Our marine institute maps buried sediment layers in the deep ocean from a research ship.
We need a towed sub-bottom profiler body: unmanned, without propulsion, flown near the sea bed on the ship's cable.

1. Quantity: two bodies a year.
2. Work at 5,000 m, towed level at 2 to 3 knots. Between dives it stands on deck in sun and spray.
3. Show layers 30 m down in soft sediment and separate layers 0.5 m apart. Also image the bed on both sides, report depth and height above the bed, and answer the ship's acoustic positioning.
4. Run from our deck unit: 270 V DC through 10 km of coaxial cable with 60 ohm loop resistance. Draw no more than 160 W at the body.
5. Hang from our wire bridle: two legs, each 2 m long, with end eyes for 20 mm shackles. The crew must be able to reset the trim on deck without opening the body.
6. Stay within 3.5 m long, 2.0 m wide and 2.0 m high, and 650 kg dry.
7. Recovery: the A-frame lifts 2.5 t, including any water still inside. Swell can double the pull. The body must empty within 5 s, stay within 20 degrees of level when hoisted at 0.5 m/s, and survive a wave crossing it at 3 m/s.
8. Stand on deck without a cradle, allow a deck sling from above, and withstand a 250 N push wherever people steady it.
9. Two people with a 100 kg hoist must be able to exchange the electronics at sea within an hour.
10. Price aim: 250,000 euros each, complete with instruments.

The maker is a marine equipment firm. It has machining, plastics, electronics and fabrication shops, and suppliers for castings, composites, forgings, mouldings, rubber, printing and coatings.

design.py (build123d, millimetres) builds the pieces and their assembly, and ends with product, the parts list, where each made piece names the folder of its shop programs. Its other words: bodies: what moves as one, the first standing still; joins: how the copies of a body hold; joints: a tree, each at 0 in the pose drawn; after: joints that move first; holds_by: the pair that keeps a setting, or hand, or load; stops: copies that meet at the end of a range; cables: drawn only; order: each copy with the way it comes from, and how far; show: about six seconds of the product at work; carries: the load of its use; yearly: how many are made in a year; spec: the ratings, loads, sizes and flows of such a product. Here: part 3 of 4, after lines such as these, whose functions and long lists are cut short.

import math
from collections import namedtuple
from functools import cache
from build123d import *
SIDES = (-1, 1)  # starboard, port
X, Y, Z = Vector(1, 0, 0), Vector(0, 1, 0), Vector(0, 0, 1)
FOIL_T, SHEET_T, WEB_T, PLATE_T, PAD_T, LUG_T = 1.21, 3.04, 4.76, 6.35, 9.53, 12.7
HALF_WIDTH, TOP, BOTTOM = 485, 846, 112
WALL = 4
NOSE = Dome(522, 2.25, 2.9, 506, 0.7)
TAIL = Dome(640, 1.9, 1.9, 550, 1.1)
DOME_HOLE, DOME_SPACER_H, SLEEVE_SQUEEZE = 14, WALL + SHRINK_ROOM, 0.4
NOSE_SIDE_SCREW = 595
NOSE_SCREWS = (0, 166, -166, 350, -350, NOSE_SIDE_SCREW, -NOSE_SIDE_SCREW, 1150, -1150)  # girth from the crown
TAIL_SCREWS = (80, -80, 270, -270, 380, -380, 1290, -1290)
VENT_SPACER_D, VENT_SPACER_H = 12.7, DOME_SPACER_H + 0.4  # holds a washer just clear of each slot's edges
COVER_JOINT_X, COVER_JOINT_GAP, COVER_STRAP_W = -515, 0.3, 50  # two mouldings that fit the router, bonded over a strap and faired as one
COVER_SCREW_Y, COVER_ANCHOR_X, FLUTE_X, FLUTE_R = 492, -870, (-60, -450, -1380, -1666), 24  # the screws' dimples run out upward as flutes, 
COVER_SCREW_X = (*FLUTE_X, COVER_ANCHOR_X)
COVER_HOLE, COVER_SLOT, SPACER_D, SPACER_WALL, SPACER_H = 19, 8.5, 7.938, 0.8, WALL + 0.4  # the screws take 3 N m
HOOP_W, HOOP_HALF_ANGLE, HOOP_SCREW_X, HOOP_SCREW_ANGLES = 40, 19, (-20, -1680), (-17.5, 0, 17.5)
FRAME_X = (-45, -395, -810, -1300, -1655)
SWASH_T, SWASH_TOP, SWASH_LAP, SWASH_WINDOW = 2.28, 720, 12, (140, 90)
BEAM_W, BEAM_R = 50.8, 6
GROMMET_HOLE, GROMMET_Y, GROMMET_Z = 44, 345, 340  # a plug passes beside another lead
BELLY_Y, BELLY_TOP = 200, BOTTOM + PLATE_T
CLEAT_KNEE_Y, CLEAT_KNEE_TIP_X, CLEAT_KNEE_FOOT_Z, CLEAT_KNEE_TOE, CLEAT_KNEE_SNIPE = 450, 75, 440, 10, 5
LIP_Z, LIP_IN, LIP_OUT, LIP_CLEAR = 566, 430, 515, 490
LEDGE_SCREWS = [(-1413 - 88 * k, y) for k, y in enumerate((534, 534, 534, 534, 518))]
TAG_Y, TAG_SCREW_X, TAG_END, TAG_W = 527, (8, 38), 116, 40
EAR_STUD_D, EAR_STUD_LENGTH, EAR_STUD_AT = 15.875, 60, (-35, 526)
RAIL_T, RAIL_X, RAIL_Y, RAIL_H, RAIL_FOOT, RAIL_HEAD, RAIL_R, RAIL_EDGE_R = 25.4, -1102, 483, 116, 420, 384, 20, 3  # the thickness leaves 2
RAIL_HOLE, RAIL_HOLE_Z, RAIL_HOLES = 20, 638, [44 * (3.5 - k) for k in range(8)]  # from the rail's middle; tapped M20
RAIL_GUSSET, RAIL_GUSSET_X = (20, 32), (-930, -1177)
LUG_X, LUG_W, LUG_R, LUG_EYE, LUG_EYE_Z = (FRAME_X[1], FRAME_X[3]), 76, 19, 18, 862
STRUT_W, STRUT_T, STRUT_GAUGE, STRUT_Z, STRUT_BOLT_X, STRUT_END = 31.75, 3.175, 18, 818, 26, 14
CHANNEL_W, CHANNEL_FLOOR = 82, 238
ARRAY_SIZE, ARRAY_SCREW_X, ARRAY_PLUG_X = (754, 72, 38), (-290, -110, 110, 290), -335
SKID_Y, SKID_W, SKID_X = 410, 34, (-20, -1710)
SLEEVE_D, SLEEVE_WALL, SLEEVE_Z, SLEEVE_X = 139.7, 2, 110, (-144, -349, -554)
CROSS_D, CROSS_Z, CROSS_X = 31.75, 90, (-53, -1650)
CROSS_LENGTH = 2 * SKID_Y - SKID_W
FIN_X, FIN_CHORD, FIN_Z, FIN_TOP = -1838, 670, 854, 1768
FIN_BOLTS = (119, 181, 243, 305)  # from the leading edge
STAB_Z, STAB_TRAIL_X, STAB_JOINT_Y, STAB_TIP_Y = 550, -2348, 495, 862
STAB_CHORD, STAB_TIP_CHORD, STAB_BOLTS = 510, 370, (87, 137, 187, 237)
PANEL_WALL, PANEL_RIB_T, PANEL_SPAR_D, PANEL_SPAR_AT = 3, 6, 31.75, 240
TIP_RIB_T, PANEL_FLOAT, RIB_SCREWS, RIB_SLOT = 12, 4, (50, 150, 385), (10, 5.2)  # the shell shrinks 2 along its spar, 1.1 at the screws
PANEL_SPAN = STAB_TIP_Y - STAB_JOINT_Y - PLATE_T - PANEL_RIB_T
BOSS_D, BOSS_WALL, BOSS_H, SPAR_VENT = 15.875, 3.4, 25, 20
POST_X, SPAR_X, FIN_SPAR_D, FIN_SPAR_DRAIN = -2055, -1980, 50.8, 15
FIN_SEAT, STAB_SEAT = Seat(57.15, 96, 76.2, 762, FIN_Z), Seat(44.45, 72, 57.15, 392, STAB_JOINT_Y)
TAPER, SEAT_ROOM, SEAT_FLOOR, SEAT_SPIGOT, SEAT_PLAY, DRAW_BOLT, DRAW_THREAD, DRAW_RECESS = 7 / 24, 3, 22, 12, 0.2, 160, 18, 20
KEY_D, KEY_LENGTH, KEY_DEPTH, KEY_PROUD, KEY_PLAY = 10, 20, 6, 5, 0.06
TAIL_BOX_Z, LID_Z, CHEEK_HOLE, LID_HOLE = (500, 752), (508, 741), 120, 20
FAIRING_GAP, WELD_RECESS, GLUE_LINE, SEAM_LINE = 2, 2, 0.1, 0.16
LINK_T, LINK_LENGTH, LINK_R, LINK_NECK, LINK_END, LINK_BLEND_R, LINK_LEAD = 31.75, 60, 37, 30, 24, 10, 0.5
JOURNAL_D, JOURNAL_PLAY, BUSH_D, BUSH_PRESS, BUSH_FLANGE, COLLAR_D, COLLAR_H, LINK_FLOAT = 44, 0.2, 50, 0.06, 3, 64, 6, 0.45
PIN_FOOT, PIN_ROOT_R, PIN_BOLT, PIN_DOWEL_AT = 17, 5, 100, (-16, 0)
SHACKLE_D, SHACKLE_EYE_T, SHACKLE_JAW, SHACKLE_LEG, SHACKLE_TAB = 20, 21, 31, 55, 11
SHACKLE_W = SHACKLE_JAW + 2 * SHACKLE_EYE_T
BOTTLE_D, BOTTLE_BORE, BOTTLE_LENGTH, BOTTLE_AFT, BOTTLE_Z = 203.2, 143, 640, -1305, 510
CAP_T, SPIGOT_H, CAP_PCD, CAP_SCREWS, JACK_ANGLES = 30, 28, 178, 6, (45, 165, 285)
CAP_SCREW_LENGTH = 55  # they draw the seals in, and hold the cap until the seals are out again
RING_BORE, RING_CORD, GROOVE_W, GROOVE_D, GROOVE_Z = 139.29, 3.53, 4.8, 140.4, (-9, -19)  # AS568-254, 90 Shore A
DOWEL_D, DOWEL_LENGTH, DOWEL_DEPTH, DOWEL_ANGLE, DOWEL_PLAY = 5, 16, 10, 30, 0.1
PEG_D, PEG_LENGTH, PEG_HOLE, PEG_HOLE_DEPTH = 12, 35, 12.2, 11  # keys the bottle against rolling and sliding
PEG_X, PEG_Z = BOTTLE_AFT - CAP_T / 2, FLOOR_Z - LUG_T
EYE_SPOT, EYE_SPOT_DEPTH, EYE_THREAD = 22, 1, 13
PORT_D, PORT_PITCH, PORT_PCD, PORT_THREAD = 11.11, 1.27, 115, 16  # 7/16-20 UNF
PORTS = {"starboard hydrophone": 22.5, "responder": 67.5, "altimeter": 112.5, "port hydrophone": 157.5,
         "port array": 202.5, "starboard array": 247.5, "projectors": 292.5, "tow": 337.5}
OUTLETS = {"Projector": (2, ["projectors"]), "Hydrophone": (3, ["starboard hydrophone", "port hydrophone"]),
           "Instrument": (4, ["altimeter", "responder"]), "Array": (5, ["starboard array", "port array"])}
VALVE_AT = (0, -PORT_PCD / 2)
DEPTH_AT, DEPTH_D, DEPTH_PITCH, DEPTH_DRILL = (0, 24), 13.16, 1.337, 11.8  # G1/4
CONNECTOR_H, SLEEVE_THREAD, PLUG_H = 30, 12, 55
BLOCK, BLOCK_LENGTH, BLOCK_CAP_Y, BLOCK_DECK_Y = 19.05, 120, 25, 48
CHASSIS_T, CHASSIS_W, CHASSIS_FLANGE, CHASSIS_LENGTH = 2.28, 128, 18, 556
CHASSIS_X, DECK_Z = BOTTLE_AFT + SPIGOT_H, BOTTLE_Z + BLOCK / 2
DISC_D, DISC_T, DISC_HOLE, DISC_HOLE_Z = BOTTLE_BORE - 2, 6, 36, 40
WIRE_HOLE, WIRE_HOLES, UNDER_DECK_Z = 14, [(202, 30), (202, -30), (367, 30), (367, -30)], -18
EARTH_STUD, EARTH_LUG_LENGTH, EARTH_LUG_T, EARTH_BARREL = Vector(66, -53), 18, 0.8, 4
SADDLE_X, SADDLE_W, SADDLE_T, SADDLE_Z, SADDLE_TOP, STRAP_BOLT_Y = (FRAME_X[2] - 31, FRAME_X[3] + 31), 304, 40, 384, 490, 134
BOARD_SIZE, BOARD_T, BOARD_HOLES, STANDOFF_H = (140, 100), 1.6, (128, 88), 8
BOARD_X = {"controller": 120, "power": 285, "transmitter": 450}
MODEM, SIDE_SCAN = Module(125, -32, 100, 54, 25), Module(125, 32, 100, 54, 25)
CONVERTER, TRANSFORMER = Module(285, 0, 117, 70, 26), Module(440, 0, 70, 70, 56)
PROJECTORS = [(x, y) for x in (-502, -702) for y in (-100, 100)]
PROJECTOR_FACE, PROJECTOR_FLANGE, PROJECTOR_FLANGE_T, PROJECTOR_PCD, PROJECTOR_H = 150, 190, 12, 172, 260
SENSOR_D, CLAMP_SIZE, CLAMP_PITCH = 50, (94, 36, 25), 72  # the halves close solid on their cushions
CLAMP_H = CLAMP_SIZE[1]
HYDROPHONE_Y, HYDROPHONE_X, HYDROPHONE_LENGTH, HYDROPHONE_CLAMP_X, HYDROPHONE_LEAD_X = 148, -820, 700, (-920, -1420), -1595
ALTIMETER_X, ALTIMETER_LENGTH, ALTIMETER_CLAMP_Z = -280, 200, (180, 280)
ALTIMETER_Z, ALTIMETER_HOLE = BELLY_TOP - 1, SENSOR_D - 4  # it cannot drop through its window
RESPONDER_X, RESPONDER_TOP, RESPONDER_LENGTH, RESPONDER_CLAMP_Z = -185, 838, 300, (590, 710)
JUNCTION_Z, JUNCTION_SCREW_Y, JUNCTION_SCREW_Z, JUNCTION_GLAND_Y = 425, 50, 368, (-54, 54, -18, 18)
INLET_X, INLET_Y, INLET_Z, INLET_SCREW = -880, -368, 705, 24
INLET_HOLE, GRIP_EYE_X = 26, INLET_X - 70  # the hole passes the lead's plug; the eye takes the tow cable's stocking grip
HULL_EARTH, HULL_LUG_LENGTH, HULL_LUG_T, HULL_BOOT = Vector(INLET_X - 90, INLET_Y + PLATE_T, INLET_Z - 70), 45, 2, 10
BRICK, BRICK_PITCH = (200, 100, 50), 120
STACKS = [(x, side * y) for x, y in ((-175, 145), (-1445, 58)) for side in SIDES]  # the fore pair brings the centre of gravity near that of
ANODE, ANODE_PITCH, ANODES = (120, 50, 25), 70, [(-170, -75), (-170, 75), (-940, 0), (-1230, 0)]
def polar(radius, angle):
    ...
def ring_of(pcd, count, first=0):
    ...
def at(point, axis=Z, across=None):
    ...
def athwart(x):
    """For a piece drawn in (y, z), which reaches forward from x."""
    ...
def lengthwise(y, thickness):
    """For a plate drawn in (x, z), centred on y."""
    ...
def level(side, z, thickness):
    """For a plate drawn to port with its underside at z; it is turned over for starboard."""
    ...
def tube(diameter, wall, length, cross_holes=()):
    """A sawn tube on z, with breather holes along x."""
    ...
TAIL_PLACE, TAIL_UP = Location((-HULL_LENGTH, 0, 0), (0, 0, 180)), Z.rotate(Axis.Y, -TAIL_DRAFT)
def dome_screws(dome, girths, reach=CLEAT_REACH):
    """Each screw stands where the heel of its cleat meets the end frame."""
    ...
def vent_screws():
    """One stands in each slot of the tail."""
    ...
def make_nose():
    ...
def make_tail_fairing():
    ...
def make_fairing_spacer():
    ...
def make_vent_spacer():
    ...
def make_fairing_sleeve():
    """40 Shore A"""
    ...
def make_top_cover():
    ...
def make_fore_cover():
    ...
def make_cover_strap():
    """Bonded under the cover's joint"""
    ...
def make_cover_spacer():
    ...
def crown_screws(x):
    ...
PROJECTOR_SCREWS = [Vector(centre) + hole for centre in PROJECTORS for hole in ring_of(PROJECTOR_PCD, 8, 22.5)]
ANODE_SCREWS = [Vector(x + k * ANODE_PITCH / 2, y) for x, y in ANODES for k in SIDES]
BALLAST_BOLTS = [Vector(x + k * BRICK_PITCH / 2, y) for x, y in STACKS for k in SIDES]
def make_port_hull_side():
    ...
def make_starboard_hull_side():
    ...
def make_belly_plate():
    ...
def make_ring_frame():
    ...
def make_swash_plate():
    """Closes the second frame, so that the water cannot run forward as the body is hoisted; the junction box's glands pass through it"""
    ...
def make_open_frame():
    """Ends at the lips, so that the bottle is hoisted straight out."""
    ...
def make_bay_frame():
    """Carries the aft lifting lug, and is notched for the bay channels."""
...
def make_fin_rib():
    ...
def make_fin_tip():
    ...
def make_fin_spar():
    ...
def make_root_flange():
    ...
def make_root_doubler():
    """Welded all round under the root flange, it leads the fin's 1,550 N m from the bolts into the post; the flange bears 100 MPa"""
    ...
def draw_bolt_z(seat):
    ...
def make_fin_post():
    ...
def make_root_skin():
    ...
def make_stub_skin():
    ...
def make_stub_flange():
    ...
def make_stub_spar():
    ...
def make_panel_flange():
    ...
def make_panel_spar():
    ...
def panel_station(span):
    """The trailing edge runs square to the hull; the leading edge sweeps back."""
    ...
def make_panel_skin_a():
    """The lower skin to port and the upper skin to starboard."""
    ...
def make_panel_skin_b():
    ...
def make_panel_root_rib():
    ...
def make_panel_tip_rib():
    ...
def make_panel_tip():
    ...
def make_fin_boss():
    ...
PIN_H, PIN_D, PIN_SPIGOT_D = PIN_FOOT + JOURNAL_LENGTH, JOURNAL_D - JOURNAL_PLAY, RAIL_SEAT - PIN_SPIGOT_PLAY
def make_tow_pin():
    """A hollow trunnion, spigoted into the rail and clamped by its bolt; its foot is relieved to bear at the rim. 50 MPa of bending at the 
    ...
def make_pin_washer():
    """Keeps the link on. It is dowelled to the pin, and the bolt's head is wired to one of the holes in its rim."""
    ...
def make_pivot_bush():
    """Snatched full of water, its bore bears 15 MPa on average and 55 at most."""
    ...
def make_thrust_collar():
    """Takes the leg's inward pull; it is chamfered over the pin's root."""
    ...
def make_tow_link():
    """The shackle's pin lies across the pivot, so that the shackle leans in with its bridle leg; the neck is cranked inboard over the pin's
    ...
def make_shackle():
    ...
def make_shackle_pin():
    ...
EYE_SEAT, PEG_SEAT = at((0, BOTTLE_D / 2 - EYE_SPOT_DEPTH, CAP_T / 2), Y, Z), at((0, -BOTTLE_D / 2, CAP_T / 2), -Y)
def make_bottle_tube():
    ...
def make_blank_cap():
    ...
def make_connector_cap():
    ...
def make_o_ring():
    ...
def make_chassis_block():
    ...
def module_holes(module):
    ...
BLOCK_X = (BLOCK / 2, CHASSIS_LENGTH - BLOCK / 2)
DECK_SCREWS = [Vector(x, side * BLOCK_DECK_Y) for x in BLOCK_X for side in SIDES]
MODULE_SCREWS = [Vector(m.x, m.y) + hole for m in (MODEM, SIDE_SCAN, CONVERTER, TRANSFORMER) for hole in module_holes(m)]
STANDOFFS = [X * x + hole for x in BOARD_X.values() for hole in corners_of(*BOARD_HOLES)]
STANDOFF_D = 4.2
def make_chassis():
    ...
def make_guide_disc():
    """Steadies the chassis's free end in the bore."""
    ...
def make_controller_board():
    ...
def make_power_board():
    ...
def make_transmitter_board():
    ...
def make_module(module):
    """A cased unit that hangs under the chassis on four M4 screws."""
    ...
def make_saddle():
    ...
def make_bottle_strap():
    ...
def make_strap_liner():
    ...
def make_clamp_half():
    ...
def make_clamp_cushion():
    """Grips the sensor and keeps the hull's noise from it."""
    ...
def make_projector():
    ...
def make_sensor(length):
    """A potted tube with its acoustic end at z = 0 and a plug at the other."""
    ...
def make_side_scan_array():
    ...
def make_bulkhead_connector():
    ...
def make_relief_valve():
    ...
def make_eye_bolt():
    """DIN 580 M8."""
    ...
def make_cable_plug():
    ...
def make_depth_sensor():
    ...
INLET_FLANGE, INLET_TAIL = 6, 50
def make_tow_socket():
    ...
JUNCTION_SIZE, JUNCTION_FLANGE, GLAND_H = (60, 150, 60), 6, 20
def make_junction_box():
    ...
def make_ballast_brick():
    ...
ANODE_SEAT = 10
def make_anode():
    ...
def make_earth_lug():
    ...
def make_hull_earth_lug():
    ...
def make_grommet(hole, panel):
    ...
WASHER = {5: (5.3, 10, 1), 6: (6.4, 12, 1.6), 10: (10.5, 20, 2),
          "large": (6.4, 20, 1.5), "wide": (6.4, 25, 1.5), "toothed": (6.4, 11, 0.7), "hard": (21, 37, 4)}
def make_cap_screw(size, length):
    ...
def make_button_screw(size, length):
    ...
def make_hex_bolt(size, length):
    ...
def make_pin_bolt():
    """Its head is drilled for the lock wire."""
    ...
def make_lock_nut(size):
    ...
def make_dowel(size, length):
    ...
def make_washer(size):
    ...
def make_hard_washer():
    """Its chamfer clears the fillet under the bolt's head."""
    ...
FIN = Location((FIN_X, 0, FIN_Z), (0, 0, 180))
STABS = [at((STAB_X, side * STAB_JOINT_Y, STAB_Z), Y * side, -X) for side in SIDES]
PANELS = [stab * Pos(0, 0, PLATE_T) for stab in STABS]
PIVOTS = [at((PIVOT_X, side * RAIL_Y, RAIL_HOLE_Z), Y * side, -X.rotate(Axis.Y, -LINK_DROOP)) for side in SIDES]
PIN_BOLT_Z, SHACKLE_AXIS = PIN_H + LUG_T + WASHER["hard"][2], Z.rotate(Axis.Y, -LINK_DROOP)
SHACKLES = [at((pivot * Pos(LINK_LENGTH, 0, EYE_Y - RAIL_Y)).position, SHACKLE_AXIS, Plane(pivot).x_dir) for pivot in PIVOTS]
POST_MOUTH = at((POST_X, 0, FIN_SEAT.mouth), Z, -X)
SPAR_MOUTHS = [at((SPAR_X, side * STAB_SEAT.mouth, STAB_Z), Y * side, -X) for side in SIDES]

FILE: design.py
STRUT = Pos(0, PAD_T / 2, STRUT_Z - STRUT_GAUGE) * athwart(LUG_X[1] + STRUT_BOLT_X - STRUT_END)
AFT_CAP, FORE_CAP = at((BOTTLE_AFT, 0, BOTTLE_Z), -X, -Y), at((BOTTLE_AFT + BOTTLE_LENGTH, 0, BOTTLE_Z), X, Y)
PORT_PLACES = {name: AFT_CAP * Pos(polar(PORT_PCD / 2, angle) + Z * CAP_T) for name, angle in PORTS.items()}
DEPTH_PLACE = AFT_CAP * Pos(*DEPTH_AT, CAP_T)
DECK = Pos(CHASSIS_X, 0, DECK_Z)
INLET = at((INLET_X, INLET_Y, INLET_Z), -Y, X)
HULL_LUG = at(HULL_EARTH + Y * WASHER["toothed"][2], Y, X)
JUNCTION_X = FRAME_X[1] + PLATE_T / 2
HYDROPHONE_Z = BOTTOM - CLAMP_H
# A clamp's z runs along its sensor, and its y toward the screw heads
CLAMPS = [at((x, side * HYDROPHONE_Y, HYDROPHONE_Z), X, -Y) for side in SIDES for x in HYDROPHONE_CLAMP_X] + [at((x, 0, z), Z, -X) for x, z in WEB_CLAMPS]

if __name__ == "__main__":
    ring_frame, lip, ledge, rail, lug, hoop = make_ring_frame(), make_lip(), make_ledge(), make_tow_rail(), make_lifting_lug(), make_seam_hoop()
    cleat, trim, channel, shelf, tongue = make_fairing_cleat(), make_bay_frame_trim(), make_bay_channel(), make_saddle_shelf(), make_handle_bracket()
    cheek, gusset, boss, spar_core = make_tail_cheek(), make_tail_gusset(), make_fin_boss(), make_spar_core()
    lid, beam, rail_gusset, pin_washer, eye_bolt = make_tail_lid(), make_rail_beam(), make_rail_gusset(), make_pin_washer(), make_eye_bolt()
    runner, fore_post, aft_post, sleeve, cross_tube = make_skid_runner(), make_fore_skid_post(), make_aft_skid_post(), make_skid_sleeve(), make_cross_tube()
    outer_wall, inner_wall, fin_rib = make_outer_skid_wall(), make_inner_skid_wall(), make_fin_rib()
    stub_skin, stub_flange, stub_spar, panel_flange, panel_spar = make_stub_skin(), make_stub_flange(), make_stub_spar(), make_panel_flange(), make_panel_spar()
    skin_a, skin_b, root_rib, tip_rib, panel_tip = make_panel_skin_a(), make_panel_skin_b(), make_panel_root_rib(), make_panel_tip_rib(), make_panel_tip()
    tow_pin, bush, collar, link, shackle, shackle_pin = make_tow_pin(), make_pivot_bush(), make_thrust_collar(), make_tow_link(), make_shackle(), make_shackle_pin()
    o_ring, block, saddle, strap, liner, clamp_half = make_o_ring(), make_chassis_block(), make_saddle(), make_bottle_strap(), make_strap_liner(), make_clamp_half()
    projector, hydrophone, array, brick, anode = make_projector(), make_sensor(HYDROPHONE_LENGTH), make_side_scan_array(), make_ballast_brick(), make_anode()
    connector, plug, standoff = make_bulkhead_connector(), make_cable_plug(), tube(STANDOFF_D, (STANDOFF_D - 3) / 2, STANDOFF_H)
    cushion, frame_grommet, deck_grommet = make_clamp_cushion(), make_grommet(GROMMET_HOLE, PLATE_T), make_grommet(WIRE_HOLE, CHASSIS_T)
    cap_screw, button_screw, hex_bolt, lock_nut, washer, dowel = map(cache, (make_cap_screw, make_button_screw, make_hex_bolt, make_lock_nut, make_washer, make_dowel))
    fairing_screws = dome_screws(NOSE, NOSE_SCREWS) + [TAIL_PLACE * place for place in dome_screws(TAIL, TAIL_SCREWS)]
    spacer, spacers = make_cover_spacer(), [athwart(0) * place * Pos(0, 0, -WALL) for x in HOOP_SCREW_X for place in crown_screws(x)]
    spacers += [Pos(x, side * COVER_SCREW_Y, LIP_Z) for side in SIDES for x in COVER_SCREW_X]
    cover_screws = [place * Pos(0, 0, SPACER_H) for place in spacers]
    cleat_seats, vent_seats = ([place * Pos(0, 0, -DOME_SPACER_H) for place in places] for places in (fairing_screws, vent_screws()))
    vent_cleat, vent_spacer, fairing_spacer, fairing_sleeve = make_vent_cleat(), make_vent_spacer(), make_fairing_spacer(), make_fairing_sleeve()
    pin_bolt, hard_washer, cleat_knee = make_pin_bolt(), make_hard_washer(), make_cleat_knee()
    clamp_screws = [clamp * at((side * CLAMP_PITCH / 2, CLAMP_H, 0), Y) for clamp in CLAMPS for side in SIDES]
    earth_lug, on_washer = make_earth_lug(), Pos(0, 0, WASHER[6][2])
    wall_y = (SKID_W - SHEET_T) / 2
    cheek_y = (FIN_SEAT.outside + SHEET_T) / 2
    mouths = [(POST_MOUTH, FIN_SEAT), *((mouth, STAB_SEAT) for mouth in SPAR_MOUTHS)]
    rib_screws = [panel * Pos(x, 0, PANEL_RIB_T) for panel in PANELS for x in RIB_SCREWS]

    outlets, mated = {kind: [PORT_PLACES[name] for name in names] for kind, (_, names) in OUTLETS.items()}, Pos(0, 0, CONNECTOR_H - SLEEVE_THREAD)

    assembly = Compound(children=[
        Location((0, 0, BOTTOM)) * make_belly_plate(),  # Belly plate-1
        *[athwart(x - PLATE_T / 2) * ring_frame for x in FRAME_X[:2]],  # Ring frame
        athwart(FRAME_X[1] - PLATE_T / 2 - SWASH_T) * make_swash_plate(),  # Swash plate-1
        athwart(FRAME_X[2] - PLATE_T / 2) * make_open_frame(),  # Open frame-1
        athwart(FRAME_X[3] - PLATE_T / 2) * make_bay_frame(),  # Bay frame-1
        athwart(TAIL_FRAME_X) * make_aft_frame(),  # Aft frame-1
        lengthwise(0, WEB_T) * make_stern_knee(),  # Stern knee-1
        Location((PEG_X, 0, PEG_Z)) * make_peg_plate(),  # Peg plate-1
        Location((PEG_X, 0, PEG_Z)) * dowel(PEG_D, PEG_LENGTH),  # Bottle peg-1
        *[Pos(0, side * (HALF_WIDTH - SHEET_T - BEAM_W / 2), LIP_Z - PLATE_T - BEAM_W / 2) * athwart(FRAME_X[3] + PLATE_T / 2) * beam for side in SIDES],  # Rail beam
        at((0, 0, 0), -X, -Y) * make_starboard_hull_side(),  # Starboard hull side-1
        athwart(0) * make_port_hull_side(),  # Port hull side-1
        *[bay_place(side, CHANNEL_FLOOR) * athwart(0) * channel for side in SIDES],  # Bay channel
        *[bay_place(side, 0) * at((0, 0, 0), X, Z) * trim for side in SIDES],  # Bay frame trim
        *[level(side, LIP_Z - PLATE_T, PLATE_T) * lip for side in SIDES],  # Lip
        *[at((RAIL_X, side * (RAIL_Y - RAIL_T), RAIL_HOLE_Z), Y * side, X * -side) * rail for side in SIDES],  # Tow rail
        *[at((x - side * PLATE_T / 2, side * RAIL_Y, LIP_Z), X * side, Y * side) * rail_gusset for side in SIDES for x in RAIL_GUSSET_X],  # Rail gusset
        *[Pos(x, 0, 0) * lengthwise(0, PAD_T) * lug for x in LUG_X],  # Lifting lug
        STRUT * make_lug_strut(),  # Lug strut-1
        *[STRUT * at(hole, X) * cap_screw(8, 12) for hole in STRUT_HOLES],  # Strut screw
        *[end * athwart(FRAME_X[0] + PLATE_T / 2) * hoop for end in (Location(), TAIL_PLACE)],  # Seam hoop
        *[place * lengthwise(0, LUG_T) * cleat for place in cleat_seats],  # Fairing cleat
        *[place * lengthwise(0, LUG_T) * vent_cleat for place in vent_seats],  # Vent cleat
        *[lengthwise(side * CLEAT_KNEE_Y, WEB_T) * cleat_knee for side in SIDES],  # Cleat knee
        athwart(0) * make_inlet_bracket(),  # Inlet bracket-1
        lengthwise(CLAMP_H + PAD_T / 2, PAD_T) * make_instrument_web(),  # Instrument web-1
        *[at((x + way * PLATE_T / 2, 0, SADDLE_Z - PLATE_T), Z, X * way) * shelf for x, way in zip(FRAME_X[2:4], SIDES)],  # Saddle shelf
        *[lengthwise(side * cheek_y, SHEET_T) * cheek for side in SIDES],  # Tail cheek
        *[Pos(0, 0, z) * lid for z in LID_Z],  # Tail lid
        *[level(side, LIP_Z - PLATE_T, PLATE_T) * gusset for side in SIDES],  # Tail gusset
        Location((POST_X, 0, TAIL_BOX_Z[0])) * make_fin_socket(),  # Fin socket-1
        at((SPAR_X, -STAB_SOCKET_END, STAB_Z), Y, Z) * make_stabilizer_socket(),  # Stabilizer socket-1
        POST_MOUTH * make_post_core(),  # Post core-1
        *[mouth * spar_core for mouth in SPAR_MOUTHS],  # Spar core
        Location() * make_starboard_handle(),  # Starboard handle-1
        Location() * make_port_handle(),  # Port handle-1
        at((*EAR_STUD_AT, LIP_Z - PLATE_T), -Z) * make_ear_stud(),  # Ear stud-1
        *[level(side, LIP_Z, PAD_T) * ledge for side in SIDES],  # Ledge
        *[Pos(x, side * y, LIP_Z + PAD_T) * button_screw(6, 16) for side in SIDES for x, y in LEDGE_SCREWS],  # Ledge screw
        *[Pos(0, side * TAG_Y, LIP_Z) * tongue for side in SIDES],  # Handle bracket
        *[Pos(x, side * TAG_Y, LIP_Z + PAD_T) * button_screw(6, 16) for side in SIDES for x in TAG_SCREW_X],  # Bracket screw

        *[lengthwise(side * SKID_Y, 0) * runner for side in SIDES],  # Skid runner
        *[skid_post(0, side)[0] * fore_post for side in SIDES],  # Fore skid post
        *[skid_post(-1, side)[0] * aft_post for side in SIDES],  # Aft skid post
        *[lengthwise(side * (SKID_Y + wall_y), SHEET_T) * outer_wall for side in SIDES],  # Outer skid wall
        *[lengthwise(side * (SKID_Y - wall_y), SHEET_T) * inner_wall for side in SIDES],  # Inner skid wall
        *[lengthwise(side * SKID_Y, SKID_W + 2) * Pos(x, SLEEVE_Z) * sleeve for side in SIDES for x in SLEEVE_X],  # Skid sleeve
        *[lengthwise(0, CROSS_LENGTH) * Location((x, CROSS_Z), 90) * cross_tube for x in CROSS_X],  # Cross tube

        Location() * make_nose(),  # Nose-1
        TAIL_PLACE * make_tail_fairing(),  # Tail fairing-1
        athwart(0) * make_top_cover(),  # Top cover-1
        athwart(0) * make_fore_cover(),  # Fore cover-1
        athwart(COVER_JOINT_X) * make_cover_strap(),  # Cover strap-1
        *[place * fairing_spacer for place in cleat_seats],  # Fairing spacer
        *[place * fairing_sleeve for place in cleat_seats],  # Fairing sleeve
        *[place * washer("large") for place in fairing_screws],  # Fairing washer
        *[place * Pos(0, 0, WASHER["large"][2]) * button_screw(6, 20) for place in fairing_screws],  # Fairing screw
        *[place * vent_spacer for place in vent_seats],  # Vent spacer
        *[place * Pos(0, 0, VENT_SPACER_H) * washer("wide") for place in vent_seats],  # Vent washer
        *[place * Pos(0, 0, VENT_SPACER_H + WASHER["wide"][2]) * button_screw(6, 20) for place in vent_seats],  # Vent screw
        *[place * spacer for place in spacers],  # Cover spacer
        *[place * washer("wide") for place in cover_screws],  # Cover washer
        *[place * Pos(0, 0, WASHER["wide"][2]) * button_screw(6, 12) for place in cover_screws],  # Cover screw

        FIN * Pos(0, 0, -PAD_T) * make_root_flange(),  # Root flange-1
        FIN * Pos(0, 0, -PAD_T - LUG_T) * make_root_doubler(),  # Root doubler-1
        FIN * Pos(0, 0, -PAD_T) * make_root_skin(),  # Root skin-1
        POST_MOUTH * make_fin_post(),  # Fin post-1
        POST_MOUTH * Pos(0, 0, draw_bolt_z(FIN_SEAT)) * cap_screw(12, DRAW_BOLT),  # Post bolt-1
        *[mouth * at((seat.gauge / 2 + KEY_PROUD, 0, -KEY_DEPTH), -X) * dowel(KEY_D, KEY_LENGTH) for mouth, seat in mouths],  # Tail dowel
        FIN * make_fin_foot(),  # Fin foot-1
        FIN * Pos(POST_AT, 0, WELD_RECESS) * make_fin_spar(),  # Fin spar-1
        *[FIN * Pos(0, 0, FIN_HEIGHT * k / 3) * fin_rib for k in (1, 2)],  # Fin rib
        FIN * Pos(0, 0, FIN_HEIGHT) * make_fin_tip(),  # Fin tip-1
        FIN * Pos(0, 0, PLATE_T) * make_fin_skin(),  # Fin skin-1
        *[FIN * Pos(bolt + Z * PLATE_T) * boss for bolt in foil_bolts(FIN_CHORD, FIN_BOLTS)],  # Fin boss
        *[FIN * Pos(bolt + Z * (PLATE_T + BOSS_H)) * cap_screw(8, 55) for bolt in foil_bolts(FIN_CHORD, FIN_BOLTS)],  # Fin screw
        *[FIN * at(bolt - Z * PAD_T, -Z, X) * lock_nut(8) for bolt in foil_bolts(FIN_CHORD, FIN_BOLTS)],  # Fin nut
        *[stab * Pos(0, 0, -PAD_T) * stub_flange for stab in STABS],  # Stub flange
        *[stab * Pos(0, 0, -PAD_T) * stub_skin for stab in STABS],  # Stub skin
        *[mouth * stub_spar for mouth in SPAR_MOUTHS],  # Stub spar
        *[mouth * Pos(0, 0, draw_bolt_z(STAB_SEAT)) * cap_screw(12, DRAW_BOLT) for mouth in SPAR_MOUTHS],  # Spar bolt
        *[stab * panel_flange for stab in STABS],  # Panel flange
        *[stab * Pos(PANEL_SPAR_AT, 0, WELD_RECESS) * panel_spar for stab in STABS],  # Panel spar
        *[panel * panel_station(PANEL_RIB_T) * Pos(0, 0, -PANEL_RIB_T) * root_rib for panel in PANELS],  # Panel root rib
        *[panel * panel_station(PANEL_SPAN) * Pos(0, 0, -TIP_RIB_T) * tip_rib for panel in PANELS],  # Panel tip rib
        *[place * washer(5) for place in rib_screws],  # Rib washer
        *[place * Pos(0, 0, WASHER[5][2]) * button_screw(5, 12) for place in rib_screws],  # Rib screw
        *[panel * skin_a for panel in PANELS],  # Panel skin A
        *[panel * skin_b for panel in PANELS],  # Panel skin B
        *[panel * panel_station(PANEL_SPAN) * panel_tip for panel in PANELS],  # Panel tip
        *[panel * Pos(bolt) * boss for panel in PANELS for bolt in foil_bolts(STAB_CHORD, STAB_BOLTS)],  # Panel boss
        *[panel * Pos(bolt + Z * BOSS_H) * cap_screw(8, 40) for panel in PANELS for bolt in foil_bolts(STAB_CHORD, STAB_BOLTS)],  # Panel screw

        *[pivot * tow_pin for pivot in PIVOTS],  # Tow pin
        *[pivot * Pos(0, 0, PIN_FOOT) * collar for pivot in PIVOTS],  # Thrust collar
        *[pivot * Pos(0, 0, PIN_FOOT + COLLAR_H) * link for pivot in PIVOTS],  # Tow link
        *[pivot * Pos(0, 0, PIN_FOOT + COLLAR_H + LINK_T) * bush for pivot in PIVOTS],  # Pivot bush
        *[pivot * Pos(0, 0, PIN_H) * pin_washer for pivot in PIVOTS],  # Pin washer
        *[pivot * Pos(*PIN_DOWEL_AT, PIN_H - DOWEL_DEPTH) * dowel(DOWEL_D, DOWEL_LENGTH) for pivot in PIVOTS],  # Pin dowel
        *[pivot * Pos(0, 0, PIN_H + LUG_T) * hard_washer for pivot in PIVOTS],  # Hard washer
        *[pivot * Pos(0, 0, PIN_BOLT_Z) * pin_bolt for pivot in PIVOTS],  # Pin bolt
        *[place * shackle for place in SHACKLES],  # Shackle
        *[place * Pos(0, 0, SHACKLE_W / 2) * shackle_pin for place in SHACKLES],  # Shackle pin

        *[Pos(x, y, BOTTOM) * projector for x, y in PROJECTORS],  # Projector
        *[Pos(hole + Z * (BELLY_TOP + PROJECTOR_FLANGE_T)) * washer(6) for hole in PROJECTOR_SCREWS],  # Projector washer
        *[Pos(hole + Z * (BELLY_TOP + PROJECTOR_FLANGE_T)) * on_washer * cap_screw(6, 20) for hole in PROJECTOR_SCREWS],  # Projector screw
        *[at((HYDROPHONE_X, side * HYDROPHONE_Y, HYDROPHONE_Z), -X) * hydrophone for side in SIDES],  # Hydrophone array
        Location((ALTIMETER_X, 0, ALTIMETER_Z)) * make_sensor(ALTIMETER_LENGTH),  # Altimeter-1
        at((RESPONDER_X, 0, RESPONDER_TOP), -Z) * make_sensor(RESPONDER_LENGTH),  # Responder-1
        *[clamp * Rot(0, 0, turn) * clamp_half for turn in (180, 0) for clamp in CLAMPS],  # Clamp half
        *[clamp * Rot(0, 0, turn) * cushion for turn in (180, 0) for clamp in CLAMPS],  # Clamp cushion
        *[place * washer(6) for place in clamp_screws],  # Clamp washer
        *[place * on_washer * cap_screw(6, 80) for place in clamp_screws],  # Clamp screw
        *[bay_place(side, CHANNEL_FLOOR) * array for side in SIDES],  # Side-scan array
        *[bay_place(side, CHANNEL_FLOOR - SHEET_T) * at((x, 0, 0), -Z) * cap_screw(6, 16) for side in SIDES for x in ARRAY_SCREW_X],  # Array screw
        Location((JUNCTION_X, 0, JUNCTION_Z)) * make_junction_box(),  # Junction box-1
        *[at((JUNCTION_X + JUNCTION_FLANGE, side * JUNCTION_SCREW_Y, JUNCTION_SCREW_Z), X) * cap_screw(6, 12) for side in SIDES],  # Junction screw
        INLET * make_tow_socket(),  # Tow socket-1
        *[INLET * Pos(side * INLET_SCREW, 0, INLET_FLANGE) * cap_screw(6, 12) for side in SIDES],  # Socket screw
        at((GRIP_EYE_X, INLET_Y, INLET_Z), -Y, Z) * eye_bolt,  # Eye bolt-1
        *[at((x - PLATE_T / 2, side * GROMMET_Y, GROMMET_Z), X) * frame_grommet for x in FRAME_X[1:4] for side in SIDES],  # Frame grommet
        *[Pos(HYDROPHONE_LEAD_X, side * HYDROPHONE_Y, BOTTOM) * frame_grommet for side in SIDES],  # Frame grommet
        *[Pos(x, y, BELLY_TOP + layer * BRICK[2]) * brick for layer in (0, 1) for x, y in STACKS],  # Ballast brick
        *[at(bolt + Z * BOTTOM, -Z) * hex_bolt(10, 130) for bolt in BALLAST_BOLTS],  # Ballast bolt
        *[Pos(bolt + Z * (BELLY_TOP + 2 * BRICK[2])) * washer(10) for bolt in BALLAST_BOLTS],  # Ballast washer
        *[Pos(bolt + Z * (BELLY_TOP + 2 * BRICK[2] + WASHER[10][2])) * lock_nut(10) for bolt in BALLAST_BOLTS],  # Ballast nut
        *[at((x, y, BOTTOM), -Z, X) * anode for x, y in ANODES],  # Anode
        *[at(hole + Z * (BOTTOM - ANODE_SEAT), -Z) * cap_screw(6, 16) for hole in ANODE_SCREWS],  # Anode screw

        *[Pos(0, 0, BOTTLE_Z) * athwart(x) * saddle for x in SADDLE_X],  # Saddle
        *[Pos(0, 0, BOTTLE_Z) * athwart(x) * strap for x in SADDLE_X],  # Bottle strap
        *[Pos(0, 0, BOTTLE_Z) * athwart(x) * liner for x in SADDLE_X],  # Strap liner
        *[Pos(x, side * STRAP_BOLT_Y, SADDLE_TOP + WEB_T) * hex_bolt(10, 130) for x in SADDLE_X for side in SIDES],  # Strap bolt
        *[at((x, side * STRAP_BOLT_Y, SADDLE_Z - PLATE_T), -Z) * lock_nut(10) for x in SADDLE_X for side in SIDES],  # Strap nut
        Pos(0, 0, BOTTLE_Z) * athwart(BOTTLE_AFT) * make_bottle_tube(),  # Bottle tube-1
        AFT_CAP * make_connector_cap(),  # Connector cap-1
        FORE_CAP * make_blank_cap(),  # Blank cap-1
        *[cap * Pos(0, 0, z) * o_ring for cap in (AFT_CAP, FORE_CAP) for z in GROOVE_Z],  # O-ring
        *[cap * Pos(hole + Z * CAP_T) * cap_screw(6, CAP_SCREW_LENGTH) for cap in (AFT_CAP, FORE_CAP) for hole in ring_of(CAP_PCD, CAP_SCREWS)],  # Cap screw
        *[cap * Pos(polar(CAP_PCD / 2, DOWEL_ANGLE) - Z * DOWEL_DEPTH) * dowel(DOWEL_D, DOWEL_LENGTH) for cap in (AFT_CAP, FORE_CAP)],  # Cap dowel
        *[cap * EYE_SEAT * eye_bolt for cap in (AFT_CAP, FORE_CAP)],  # Eye bolt
        FORE_CAP * Pos(*VALVE_AT, CAP_T) * make_relief_valve(),  # Relief valve-1
        PORT_PLACES["tow"] * connector,  # Bulkhead connector-1
        PORT_PLACES["tow"] * mated * plug,  # Cable plug-1
        *[place * connector for place in outlets["Projector"]],  # Projector connector
        *[place * mated * plug for place in outlets["Projector"]],  # Projector plug
        *[place * connector for place in outlets["Hydrophone"]],  # Hydrophone connector
        *[place * mated * plug for place in outlets["Hydrophone"]],  # Hydrophone plug
        *[place * connector for place in outlets["Instrument"]],  # Instrument connector
        *[place * mated * plug for place in outlets["Instrument"]],  # Instrument plug
        *[place * connector for place in outlets["Array"]],  # Array connector
        *[place * mated * plug for place in outlets["Array"]],  # Array plug
        DEPTH_PLACE * make_depth_sensor(),  # Depth sensor-1
        *[Pos(CHASSIS_X + x, 0, BOTTLE_Z) * block for x in BLOCK_X],  # Chassis block
        *[at((CHASSIS_X + BLOCK, side * BLOCK_CAP_Y, BOTTLE_Z), X) * cap_screw(5, 30) for side in SIDES],  # Block screw
        DECK * athwart(0) * make_chassis(),  # Chassis-1
        Pos(0, 0, BOTTLE_Z) * athwart(CHASSIS_X + CHASSIS_LENGTH) * make_guide_disc(),  # Guide disc-1
        *[at((CHASSIS_X + CHASSIS_LENGTH + DISC_T, side * BLOCK_CAP_Y, BOTTLE_Z), X) * cap_screw(5, 35) for side in SIDES],  # Disc screw
        *[at((CHASSIS_X + CHASSIS_LENGTH - BLOCK, side * BLOCK_CAP_Y, BOTTLE_Z), -X) * lock_nut(5) for side in SIDES],  # Disc nut
        *[DECK * Pos(hole + Z * CHASSIS_T) * button_screw(4, 10) for hole in DECK_SCREWS + MODULE_SCREWS],  # Deck screw
        DECK * Pos(EARTH_STUD + Z * CHASSIS_T) * button_screw(4, 10),  # Earth stud-1
        DECK * at(EARTH_STUD, -Z, -X) * earth_lug,  # Earth lug-1
        DECK * at(EARTH_STUD - Z * EARTH_LUG_T, -Z) * lock_nut(4),  # Earth nut-1
        at(HULL_EARTH, Y) * washer("toothed"),  # Earth washer-1
        HULL_LUG * make_hull_earth_lug(),  # Hull earth lug-1
        HULL_LUG * Pos(0, 0, HULL_LUG_T) * cap_screw(6, 10),  # Hull earth stud-1
        DECK * Pos(MODEM.x, MODEM.y) * make_module(MODEM),  # Modem-1
        DECK * Pos(SIDE_SCAN.x, SIDE_SCAN.y) * make_module(SIDE_SCAN),  # Side-scan transceiver-1
        DECK * Pos(CONVERTER.x, CONVERTER.y) * make_module(CONVERTER),  # Converter-1
        DECK * Pos(TRANSFORMER.x, TRANSFORMER.y) * make_module(TRANSFORMER),  # Matching transformer-1
        *[DECK * Pos(hole) * deck_grommet for hole in WIRE_HOLES],  # Deck grommet
        *[DECK * Pos(hole) * standoff for hole in STANDOFFS],  # Standoff
        DECK * Pos(BOARD_X["controller"], 0, STANDOFF_H) * make_controller_board(),  # Controller board-1
        DECK * Pos(BOARD_X["power"], 0, STANDOFF_H) * make_power_board(),  # Power board-1
        DECK * Pos(BOARD_X["transmitter"], 0, STANDOFF_H) * make_transmitter_board(),  # Transmitter board-1
        *[DECK * Pos(hole + Z * (STANDOFF_H + BOARD_T)) * button_screw(3, 6) for hole in STANDOFFS],  # Board screw
    ])


# ---------------------------------------------------------------- pieces

STAINLESS, TITANIUM = "stainless steel 316", "titanium grade 2"
YELLOW, GREY, BRIGHT = "#f2cc0a paint", "#8b8885 paint", "stainless steel"


def made(material, finish, *names, **more):
    return {name: {"folder": name.lower().replace(" ", "_"), "material": material, "finish": finish, **more} for name in names}


def standard(size, *names, finish=BRIGHT):
    return {name: {"bought": size, "material": STAINLESS, "finish": finish} for name in names}


def unit(name, grams, material, finish, *threads):
    return {"bought": name, "grams": grams, "material": material, "finish": finish, **({"threads": list(threads)} if threads else {})}


def thread(male, size, pitch, first, last, centre=(0, 0)):
    x, y, *_ = centre
    return {"male": male, "d": size, "pitch": pitch, "from": [x, y, first], "to": [x, y, last]}


def module_unit(name, grams, module, finish):
    return unit(name, grams, "aluminium 6061-T6", finish, *[thread(False, 4, 0.7, 0, -10, hole) for hole in module_holes(module)])


def wet_mate(connector, plug, contacts):
    return {connector: unit(f"keyed wet-mate bulkhead connector, {contacts}, 600 V 10 A, 7/16-20 UNF with face seal", 45, TITANIUM, "titanium",
                            thread(True, PORT_D, PORT_PITCH, 0, -12.7), thread(True, 15.5, 1.5, CONNECTOR_H - SLEEVE_THREAD, CONNECTOR_H)),
            plug: unit(f"keyed wet-mate inline plug for {contacts}, 600 V 10 A, with locking sleeve", 35, "acetal (POM)", "red plastic", thread(False, 15.5, 1.5, 0, SLEEVE_THREAD))}


# A bought unit's material is that of its skin or case
# Screws in tapped holes carry a nylon locking patch
PIECES = {
    **made(STAINLESS, GREY, "Belly plate", "Ring frame", "Bay frame", "Aft frame", "Starboard hull side", "Port hull side", "Bay channel", "Bay frame trim",
           "Lip", "Ledge", "Tow rail", "Seam hoop", "Fairing cleat", "Inlet bracket", "Instrument web", "Saddle shelf", "Tail cheek", "Tail gusset",
           "Fin socket", "Stabilizer socket", "Skid runner", "Fore skid post", "Aft skid post", "Outer skid wall", "Inner skid wall", "Skid sleeve", "Cross tube", "Tow link",
           "Open frame", "Stern knee", "Peg plate", "Rail beam", "Rail gusset", "Tail lid", "Post core", "Spar core", "Swash plate", "Vent cleat"),
    **made(STAINLESS, BRIGHT, "Starboard handle", "Port handle", "Handle bracket", "Fin foot", "Fin spar", "Fin rib", "Fin tip", "Fin skin", "Fin boss", "Fin post", "Root doubler",
           "Stub spar", "Panel spar", "Tow pin", "Pin washer", "Bottle strap", "Lug strut", "Ear stud", "Cover spacer", "Fairing spacer", "Vent spacer"),
    **made(STAINLESS, YELLOW, "Lifting lug", "Root flange", "Root skin", "Stub flange", "Stub skin", "Panel flange", "Panel boss"),
    **made("ABS", YELLOW, "Nose", "Tail fairing", inside="black plastic"),
    **made("ABS", YELLOW, "Top cover", "Fore cover", "Panel skin A", "Panel skin B", "Panel tip"),
    **made("ABS", "white plastic", "Cover strap", "Panel root rib", "Panel tip rib"),
    **made("phosphor bronze", "bronze", "Pivot bush", "Thrust collar"),
    **made("acetal (POM)", "grey plastic", "Guide disc"),
    **made("HDPE", "white plastic", "Saddle"),
    **made("PVC", "grey plastic", "Clamp half"),
    **made("rubber EPDM", "black rubber", "Strap liner", "Clamp cushion", "Fairing sleeve"),
    **made(TITANIUM, "titanium", "Bottle tube", "Connector cap", "Blank cap"),
    **made("aluminium 5052-H32", "aluminium", "Chassis"),
    **made("aluminium 6061-T6", "aluminium", "Chassis block"),
    **made("FR4", "green plastic", "Controller board", "Power board", "Transmitter board"),
    **made(STAINLESS, GREY, "Cleat knee"),
    "Projector": unit("piezoceramic tonpilz projector 2-7 kHz, 500 ohm, 1 kW pulse, 6000 m, 8-hole flange", 11000, "TPU", "black plastic"),
    "Hydrophone array": unit("potted hydrophone line array 1-14 kHz, 50 x 700, 6000 m", 2200, "TPU", "black plastic"),
    "Side-scan array": unit("potted side-scan transducer 100 kHz, 6000 m", 5500, "TPU", "black rubber", *[thread(False, 6, 1, 0, 15, (x, 0)) for x in ARRAY_SCREW_X]),
    "Altimeter": unit("acoustic altimeter 200 kHz, 12 V 2 W, RS-485, 6000 m", 1100, TITANIUM, "titanium"),
    "Responder": unit("acoustic responder beacon, 12 V 2 W, 6000 m", 1500, TITANIUM, "titanium"),
    "Depth sensor": unit("pressure sensor 600 bar, compensated four-wire bridge 3.5 kohm, 10 mV/V, G1/4 with face seal", 60, TITANIUM, "titanium", thread(True, DEPTH_D, DEPTH_PITCH, 0, -12)),
    **wet_mate("Bulkhead connector", "Cable plug", "6 pins"),
    **{name: piece for kind, (sockets, _) in OUTLETS.items() for name, piece in wet_mate(f"{kind} connector", f"{kind} plug", f"{sockets} sockets").items()},
    "Relief valve": unit("pressure relief valve 0.7 bar with vacuum-test and purge port, 6000 m, 7/16-20 UNF with face seal", 30, TITANIUM, "titanium", thread(True, PORT_D, PORT_PITCH, 0, -12.7)),
    "Eye bolt": unit("lifting eye bolt DIN 580 M8, A4, 140 kg", 50, STAINLESS, BRIGHT, thread(True, 8, 1.25, 0, -EYE_THREAD)),
    "Tow socket": unit("flanged wet-mate socket, six pins, 600 V 10 A", 180, STAINLESS, BRIGHT),
    "Junction box": unit("oil-filled pressure-compensated junction box, five glands", 950, "acetal (POM)", "blue plastic"),
    "Modem": module_unit("coax modem 5 Mbit/s with fused 300 V DC power splitter, 12 V 4 W", 190, MODEM, "aluminium"),
    "Side-scan transceiver": module_unit("two-channel side-scan transceiver module 100 kHz, 12 V 8 W", 190, SIDE_SCAN, "aluminium"),
    "Converter": module_unit("isolated DC converter 180-375 V to 48 V 500 W, current-limited", 420, CONVERTER, "black plastic"),
    "Matching transformer": module_unit("potted pulse transformer 2 x 48 V to 500 V, 2-7 kHz, 2 kW pulse", 1100, TRANSFORMER, "grey plastic"),
    "Shackle": unit("forged dee shackle 20 mm, A4, 3 t", 700, STAINLESS, BRIGHT, thread(False, SHACKLE_D, 2.5, -SHACKLE_JAW / 2, -SHACKLE_W / 2)),
    "Shackle pin": unit("screw pin M20 for shackles, A4", 215, STAINLESS, BRIGHT, thread(True, SHACKLE_D, 2.5, SHACKLE_D + 3 - SHACKLE_W, -SHACKLE_W)),
    "Ballast brick": unit("lead brick 200 x 100 x 50 with two bolt holes", 11200, "lead", "dark grey paint"),
    "Anode": unit("bolt-on zinc anode 120 x 50 x 25", 800, "zinc", "zinc"),
    "Frame grommet": unit("rubber grommet for a 44 mm hole", 7, "rubber EPDM", "black rubber"),
    "Deck grommet": unit("rubber grommet for a 14 mm hole", 1, "rubber EPDM", "black rubber"),
    "Earth lug": unit("tinned crimp ring terminal M4 for 1.5 mm2", 1, "copper", "copper"),
    "Hull earth lug": unit("ring terminal M6, A4, overmoulded on a water-blocked 1.5 mm2 lead, 6000 m", 12, STAINLESS, "black rubber"),
    "Earth washer": unit("toothed washer DIN 6798 A M6, A4", 0.4, STAINLESS, BRIGHT),
    "Cover washer": unit("wide washer M6 x 25 x 1.5, A4", 5.5, STAINLESS, YELLOW),

    "Vent washer": unit("wide washer M6 x 25 x 1.5, A4", 5.5, STAINLESS, BRIGHT),
    "Fairing washer": unit("wide washer M6 x 20 x 1.5, A4", 3.4, STAINLESS, YELLOW),
    "Hard washer": unit("chamfered washer for high-strength bolts M20, 21 x 37 x 4, A4 300 HV", 23, STAINLESS, BRIGHT),
    "O-ring": {"bought": f"ORING {RING_BORE}x{RING_CORD}", "material": "rubber NBR"},
    "Standoff": {"bought": "STANDOFF M3x8"},
    **standard("ISO7380 M3x6", "Board screw"),
    **standard("ISO7380 M4x10", "Deck screw", "Earth stud"),
    **standard("ISO7380 M5x12", "Rib screw"),
    **standard("ISO7380 M6x12", "Cover screw"),
    **standard("ISO7380 M6x16", "Ledge screw", "Bracket screw"),
    **standard("ISO7380 M6x20", "Fairing screw", finish=YELLOW),
    **standard("ISO7380 M6x20", "Vent screw"),
    **standard("ISO4762 M5x30", "Block screw"),
    **standard("ISO4762 M5x35", "Disc screw"),
    **standard("ISO4762 M6x10", "Hull earth stud"),
    **standard("ISO4762 M6x12", "Junction screw", "Socket screw"),
    **standard("ISO4762 M6x16", "Array screw", "Anode screw"),
    **standard("ISO4762 M6x20", "Projector screw"),
    **standard("ISO4762 M6x55", "Cap screw"),
    **standard("ISO4762 M6x80", "Clamp screw"),
    **standard("ISO4762 M8x12", "Strut screw"),
    **standard("ISO4762 M8x40", "Panel screw", finish=YELLOW),
    **standard("ISO4762 M8x55", "Fin screw"),
    **standard("ISO4762 M12x160", "Post bolt", "Spar bolt"),
    **standard("ISO4017 M10x130", "Ballast bolt", "Strap bolt"),
    **standard("ISO4017 M20x100", "Pin bolt"),  # A4-80, with a wire hole in the head
    **standard("ISO2338 5x16", "Cap dowel", "Pin dowel"),
    **standard("ISO2338 10x20", "Tail dowel"),
    **standard("ISO2338 12x35", "Bottle peg"),
    **standard("ISO10511 M4", "Earth nut"),
    **standard("ISO7040 M5", "Disc nut"),
    **standard("ISO7040 M8", "Fin nut", finish=YELLOW),
    **standard("ISO7040 M10", "Ballast nut", "Strap nut"),
    **standard("ISO7089 M5", "Rib washer"),
    **standard("ISO7089 M6", "Clamp washer", "Projector washer"),
    **standard("ISO7089 M10", "Ballast washer"),
}


# ---------------------------------------------------------------- joins

def copies(name, first, last=None):
    return [f"{name}-{k}" for k in range(first, (last or first) + 1)]


def joined(kind, one, *others):
    return [[one, other, kind] for other in others]


FRAMES = [*copies("Ring frame", 1, 2), "Open frame-1", "Bay frame-1", "Aft frame-1"]
FIN_RIBS = [*copies("Fin rib", 1, 2), "Fin tip-1"]
HANDS = {1: ("Starboard", -Y), 2: ("Port", Y)}  # copy number: side, and the way outboard
NOSE_COUNT, FAIRING_COUNT = len(NOSE_SCREWS), len(NOSE_SCREWS) + len(TAIL_SCREWS)


def side_joins(k):
    hull_side = f"{HANDS[k][0]} hull side-1"
    walls, posts = [f"Outer skid wall-{k}", f"Inner skid wall-{k}"], [f"Fore skid post-{k}", f"Aft skid post-{k}"]
    ribs = [f"Panel root rib-{k}", f"Panel tip rib-{k}"]
    return [
        *joined("weld", hull_side, "Belly plate-1", *FRAMES, f"Bay channel-{k}", f"Bay frame trim-{k}", f"Lip-{k}", *walls, *posts),
        *joined("weld", f"Lip-{k}", *FRAMES, f"Tow rail-{k}", f"{HANDS[k][0]} handle-1"),
        *joined("weld", "Bay frame-1", f"Bay channel-{k}"),
        *joined("weld", f"Rail beam-{k}", "Open frame-1", "Bay frame-1", hull_side, f"Lip-{k}"),
        *[join for gusset in copies("Rail gusset", 2 * k - 1, 2 * k) for join in joined("weld", gusset, f"Tow rail-{k}", f"Lip-{k}")],
        *joined("weld", f"Cleat knee-{k}", "Ring frame-1", f"Lip-{k}", f"Fairing cleat-{NOSE_SCREWS.index(SIDES[k - 1] * NOSE_SIDE_SCREW) + 1}"),
        *joined("weld", f"Skid runner-{k}", *walls, *posts),
        *[join for wall in walls for join in joined("weld", wall, *copies("Skid sleeve", 3 * k - 2, 3 * k))],
        *joined("weld", f"Inner skid wall-{k}", *copies("Cross tube", 1, 2)),
        *joined("weld", f"Tail cheek-{k}", "Aft frame-1", "Fin socket-1", "Post core-1", "Stabilizer socket-1", *copies("Tail lid", 1, 2)),
        *joined("weld", f"Tail gusset-{k}", f"Lip-{k}", "Stabilizer socket-1"),
        *joined("weld", f"Stub flange-{k}", f"Stub spar-{k}", f"Stub skin-{k}"),
        *joined("weld", "Stabilizer socket-1", f"Spar core-{k}"),
        *joined("press", f"Tail dowel-{k + 1}", f"Stub spar-{k}"),
        *joined("weld", f"Panel flange-{k}", f"Panel spar-{k}", *copies("Panel boss", 8 * k - 7, 8 * k)),
        *joined("glue", f"Panel skin A-{k}", *ribs, f"Panel skin B-{k}"),
        *joined("glue", f"Panel skin B-{k}", *ribs),
        *joined("glue", f"Panel tip-{k}", ribs[1], f"Panel skin A-{k}", f"Panel skin B-{k}"),
        *joined("press", f"Pivot bush-{k}", f"Tow link-{k}"),
        *joined("press", f"Pin dowel-{k}", f"Tow pin-{k}"),
        *joined("press", f"Cap dowel-{k}", "Bottle tube-1"),
        *joined("glue", f"Strap liner-{k}", f"Bottle strap-{k}"),
        *joined("clamp", "Bottle tube-1", f"Strap liner-{k}"),
    ]


SENSORS = ["Hydrophone array-1", "Hydrophone array-2", "Altimeter-1", "Responder-1"]
# All welds are TIG; the cover and the panels' plastic shells are bonded with methacrylate, liners and cushions with cyanoacrylate
JOINS = [
    *side_joins(1), *side_joins(2),
    *joined("weld", "Belly plate-1", *FRAMES, "Instrument web-1"),
    *joined("weld", "Ring frame-1", "Seam hoop-1", "Instrument web-1", *copies("Fairing cleat", 1, NOSE_COUNT)),
    *joined("weld", "Ring frame-2", "Lifting lug-1", "Instrument web-1", "Swash plate-1"),
    *joined("weld", "Open frame-1", "Saddle shelf-1"),
    *joined("weld", "Stern knee-1", "Belly plate-1", "Bay frame-1", "Aft frame-1"),
    *joined("weld", "Peg plate-1", "Bottle peg-1", "Stern knee-1", "Bay frame-1"),
    *joined("weld", "Tail lid-1", "Aft frame-1", "Fin socket-1"),
    *joined("weld", "Tail lid-2", "Aft frame-1", "Post core-1"),
    *joined("weld", "Bay frame-1", "Lifting lug-2", "Saddle shelf-2"),
    *joined("weld", "Aft frame-1", "Seam hoop-2", *copies("Fairing cleat", NOSE_COUNT + 1, FAIRING_COUNT), *copies("Vent cleat", 1, 2)),
    *joined("weld", "Lip-1", "Inlet bracket-1"),
    *joined("weld", "Lip-2", "Ear stud-1"),
    *joined("weld", "Root flange-1", "Fin post-1", "Root doubler-1", "Root skin-1"),
    *joined("weld", "Fin post-1", "Root doubler-1"),
    *joined("weld", "Fin socket-1", "Post core-1"),
    *joined("press", "Tail dowel-1", "Fin post-1"),
    *joined("weld", "Fin foot-1", "Fin spar-1", "Fin skin-1", *copies("Fin boss", 1, 8)),
    *joined("weld", "Fin spar-1", *FIN_RIBS),
    *joined("weld", "Fin skin-1", "Fin tip-1"),
    *joined("glue", "Cover strap-1", "Top cover-1", "Fore cover-1"),
    *joined("press", "Chassis-1", *copies("Standoff", 1, len(STANDOFFS))),
    *[[f"Clamp cushion-{k + 1}", other, kind] for k in range(2 * len(CLAMPS))
      for other, kind in ((f"Clamp half-{k + 1}", "glue"), (SENSORS[k % len(CLAMPS) // 2], "clamp"))],
]


# ---------------------------------------------------------------- order of assembly

def put(names, *moves):
    """One step; the moves lead from the piece's place outward."""
    step = {"put": [names] if isinstance(names, str) else names}
    if len(moves) == 1:
        step.update({"from": moves[0].normalized(), "travel": moves[0].length})
    elif moves:
        step["path"] = list(moves)
    return step


def group(name, steps, *moves):
    return [{"group": name, "steps": steps}, put("@" + name, *moves)]


def outward(place):
    return Plane(place).z_dir


def both(name, reach):
    return [put(f"{name}-{k}", out * reach) for k, (_, out) in HANDS.items()]


def outlet_copies(part):
    return [copy for kind, (_, names) in OUTLETS.items() for copy in copies(f"{kind} {part}", 1, len(names))]


def washered(name, first, last, *moves):
    return [put(copies(f"{name} {kind}", first, last), *moves) for kind in ("washer", "screw")]


def fairing_steps(first, places):
    return [put(f"Fairing {kind}-{k}", outward(place) * 60) for k, place in enumerate(places, first) for kind in ("sleeve", "spacer", "washer", "screw")]


def clamp_steps(first, last, *moves):
    """Each half has its cushion glued in before it is fitted."""
    return [step for k in range(first, last + 1) for step in group(f"clamp {k}", [
        put(f"Clamp half-{k}"), put(f"Clamp cushion-{k}", outward(CLAMPS[(k - 1) % len(CLAMPS)]) * 40)], *moves)]


def skid_group(k):
    out = HANDS[k][1]
    return {"group": f"skid {k}", "steps": [
        put(f"Skid runner-{k}"), put([f"Fore skid post-{k}", f"Aft skid post-{k}"], Z * 100), put(f"Inner skid wall-{k}", out * -60),
        put(f"Outer skid wall-{k}", out * 60), put(copies("Skid sleeve", 3 * k - 2, 3 * k), out * 60)]}


def link_steps(k):
    out = HANDS[k][1]
    return [
        {"group": f"tow link {k}", "steps": [put(f"Tow link-{k}"), put(f"Pivot bush-{k}", out * 50)]},
        *group(f"pivot {k}", [put(f"Tow pin-{k}"), put(f"Pin dowel-{k}", out * 30), put(f"Thrust collar-{k}", out * 60), put(f"@tow link {k}", out * 80),
                              put(f"Pin washer-{k}", out * 50), put(f"Hard washer-{k}", out * 50), put(f"Pin bolt-{k}", out * 140)], out * 100),
        put(f"Shackle-{k}", out * 100), put(f"Shackle pin-{k}", SHACKLE_AXIS * 100)]


def stabilizer_steps(k):
    out = HANDS[k][1]
    return [
        *group(f"stub {k}", [put(f"Stub flange-{k}"), put(f"Stub spar-{k}", out * -50), put(f"Tail dowel-{k + 1}", X * -40), put(f"Stub skin-{k}", out * -520)], out * 600),
        put(f"Spar bolt-{k}", out * 250),
        *group(f"panel {k}", [
            put(f"Panel flange-{k}"), put(f"Panel spar-{k}", out * 50), put(copies("Panel boss", 8 * k - 7, 8 * k), out * 400),
            put(f"Panel root rib-{k}", out * 400), *washered("Rib", 3 * k - 2, 3 * k, out * 400),
            *[put(f"{name}-{k}", out * 400) for name in ("Panel tip rib", "Panel skin A", "Panel skin B", "Panel tip")]], out * 100),
        put(copies("Panel screw", 8 * k - 7, 8 * k), out * 450)]


HULL_STEPS = [
    put("Belly plate-1"), put(FRAMES, Z * 100), put(["Instrument web-1", "Stern knee-1", "Swash plate-1"], Z * 800), *both("Rail beam", 100),
    *group("peg", [put("Peg plate-1"), put("Bottle peg-1", Z * 30)], X * -20, Z * 500),
    put("Saddle shelf-1", X * -20, Z * 500), put("Saddle shelf-2", X * 20, Z * 500),
    *[put(f"Bay channel-{k}", outward(bay_place(side, 0)) * 100) for k, side in enumerate(SIDES, 1)],
    *[step for k, (hand, out) in HANDS.items() for step in group(f"hull side {k}", [
        put(f"{hand} hull side-1"), put(f"Bay frame trim-{k}", out * 50)], out * 320)],
    *both("Lip", 100), *both("Tow rail", 120), put(copies("Rail gusset", 1, 4), Z * 300), put("Ear stud-1", Y * 100),
    put("Inlet bracket-1", Z * 300), put(copies("Lifting lug", 1, 2), Z * 80),
    put("Seam hoop-1", Z * 300), put("Seam hoop-2", Z * 300), put(copies("Cleat knee", 1, 2), X * 150),
    put(copies("Fairing cleat", 1, NOSE_COUNT), X * 150), put(copies("Fairing cleat", NOSE_COUNT + 1, FAIRING_COUNT) + copies("Vent cleat", 1, 2), X * -200),
    *group("tail frame", [put("Fin socket-1"), put("Post core-1", Z * 50), put(copies("Tail lid", 1, 2), X * 50), *both("Tail cheek", 50),
                          put("Stabilizer socket-1", Y * 400), *both("Spar core", 50), put(copies("Tail gusset", 1, 2), Z * 250)], X * -200),
    skid_group(1), skid_group(2),
    *group("sledge", [put("@skid 1"), put(copies("Cross tube", 1, 2), Y * 50), put("@skid 2", Y * 50)], Z * -250),
    put("Starboard handle-1", Y * -100), put("Port handle-1", Y * 100),
    put(copies("Ledge", 1, 2), Z * 300), put(copies("Ledge screw", 1, 2 * len(LEDGE_SCREWS)), Z * 320),
    *[put(names, Z * 40, out * 120) for k, (_, out) in HANDS.items() for names in (f"Handle bracket-{k}", copies("Bracket screw", 2 * k - 1, 2 * k))],
]

EQUIPMENT_STEPS = [
    put(copies("Frame grommet", 1, 6), X * 30, Z * 600), put(copies("Frame grommet", 7, 8), Z * -130),
    put(copies("Projector", 1, 4), Z * 800), *washered("Projector", 1, len(PROJECTOR_SCREWS), Z * 60),
    *[step for k, side in enumerate(SIDES, 1) for step in (
        put(f"Side-scan array-{k}", outward(bay_place(side, 0)) * 150), put(copies("Array screw", 4 * k - 3, 4 * k), outward(bay_place(side, 0)) * -150, Z * 600))],
    *clamp_steps(1, 4, Z * -130), put(SENSORS[:2], Z * -130), *clamp_steps(9, 12, Z * -130),
    *washered("Clamp", 1, 8, Z * -130),
    put(copies("Anode", 1, 4), Z * -130), put(copies("Anode screw", 1, 8), Z * -130),
]

BOTTLE_STEPS = [
    put("Saddle-1", Z * 500), put("Saddle-2", X * 40, Z * 500),
    {"group": "guide", "steps": [put("Chassis block-2"), put("Guide disc-1", X * 20), put(copies("Disc screw", 1, 2), X * 50), put(copies("Disc nut", 1, 2), X * -30)]},
    {"group": "deck", "steps": [
        put("Chassis-1"), put(copies("Standoff", 1, len(STANDOFFS)), Z * -40), put(copies("Deck grommet", 1, len(WIRE_HOLES)), Z * 20),
        put("Earth stud-1", Z * 30), put("Earth lug-1", Z * -40), put("Earth nut-1", Z * -40),
        put(["Modem-1", "Side-scan transceiver-1", "Converter-1", "Matching transformer-1"], Z * -40), put(copies("Deck screw", 5, 20), Z * 30),
        put(["Controller board-1", "Power board-1", "Transmitter board-1"], Z * 30), put(copies("Board screw", 1, len(STANDOFFS)), Z * 60)]},
    {"group": "electronics", "steps": [
        put("Connector cap-1"), put("Depth sensor-1", X * -40), put(["Bulkhead connector-1", *outlet_copies("connector")], X * -50), put("Eye bolt-2", Z * 40),
        put("O-ring-1", X * 40), put("O-ring-2", X * 40), put("Chassis block-1", X * 30), put(copies("Block screw", 1, 2), X * 50),
        put("@deck", Z * 160), put(copies("Deck screw", 1, 2), Z * 110), put("@guide", X * 50), put(copies("Deck screw", 3, 4), Z * 110)]},
    {"group": "fore cap", "steps": [put("Blank cap-1"), put("Relief valve-1", X * 40), put("Eye bolt-3", Z * 40), put("O-ring-3", X * -40), put("O-ring-4", X * -40)]},
    *group("bottle", [put("Bottle tube-1"), put("Cap dowel-1", X * -30), put("Cap dowel-2", X * 30), put("@electronics", X * -620), put(copies("Cap screw", 1, 6), X * -90),
                      put("@fore cap", X * 50), put(copies("Cap screw", 7, 12), X * 90)], Z * 15, X * 115, Z * 450),
    *[step for k, way in ((1, -X), (2, X)) for step in group(f"strap {k}", [put(f"Bottle strap-{k}"), put(f"Strap liner-{k}", Z * -140)], Z * 130, way * 60, Z * 300)],
    put(copies("Strap bolt", 1, 4), Z * 520), put(copies("Strap nut", 1, 2), Z * -40, X * -120, Z * 550), put(copies("Strap nut", 3, 4), Z * -40, X * 120, Z * 550),
    put("Lug strut-1", Z * 100), put(copies("Strut screw", 1, 2), Y * 40, Z * 100),
]

INSTRUMENT_STEPS = [
    *clamp_steps(5, 8, Y * -100, Z * 720), put("Altimeter-1", Z * 760), put("Responder-1", Z * 340),
    *clamp_steps(13, 16, Y * -100, Z * 720), *washered("Clamp", 9, 16, Y * -100, Z * 720),
    put(copies("Ballast brick", 1, 4), Z * 800), put(copies("Ballast brick", 5, 8), Z * 800), put(copies("Ballast bolt", 1, 8), Z * -250),
    put(copies("Ballast washer", 1, 8), Z * 700), put(copies("Ballast nut", 1, 8), Z * 700),
    put("Junction box-1", X * 20, Y * -150, Z * 520), put(copies("Junction screw", 1, 2), X * 70, Z * 520),
    put("Tow socket-1", Y * -55, Z * 250), put(copies("Socket screw", 1, 2), Y * -40, Z * 250),
    put("Eye bolt-1", Y * -20, Z * 250), *[put(name, Y * 30, Z * 300) for name in ("Earth washer-1", "Hull earth lug-1", "Hull earth stud-1")],
]
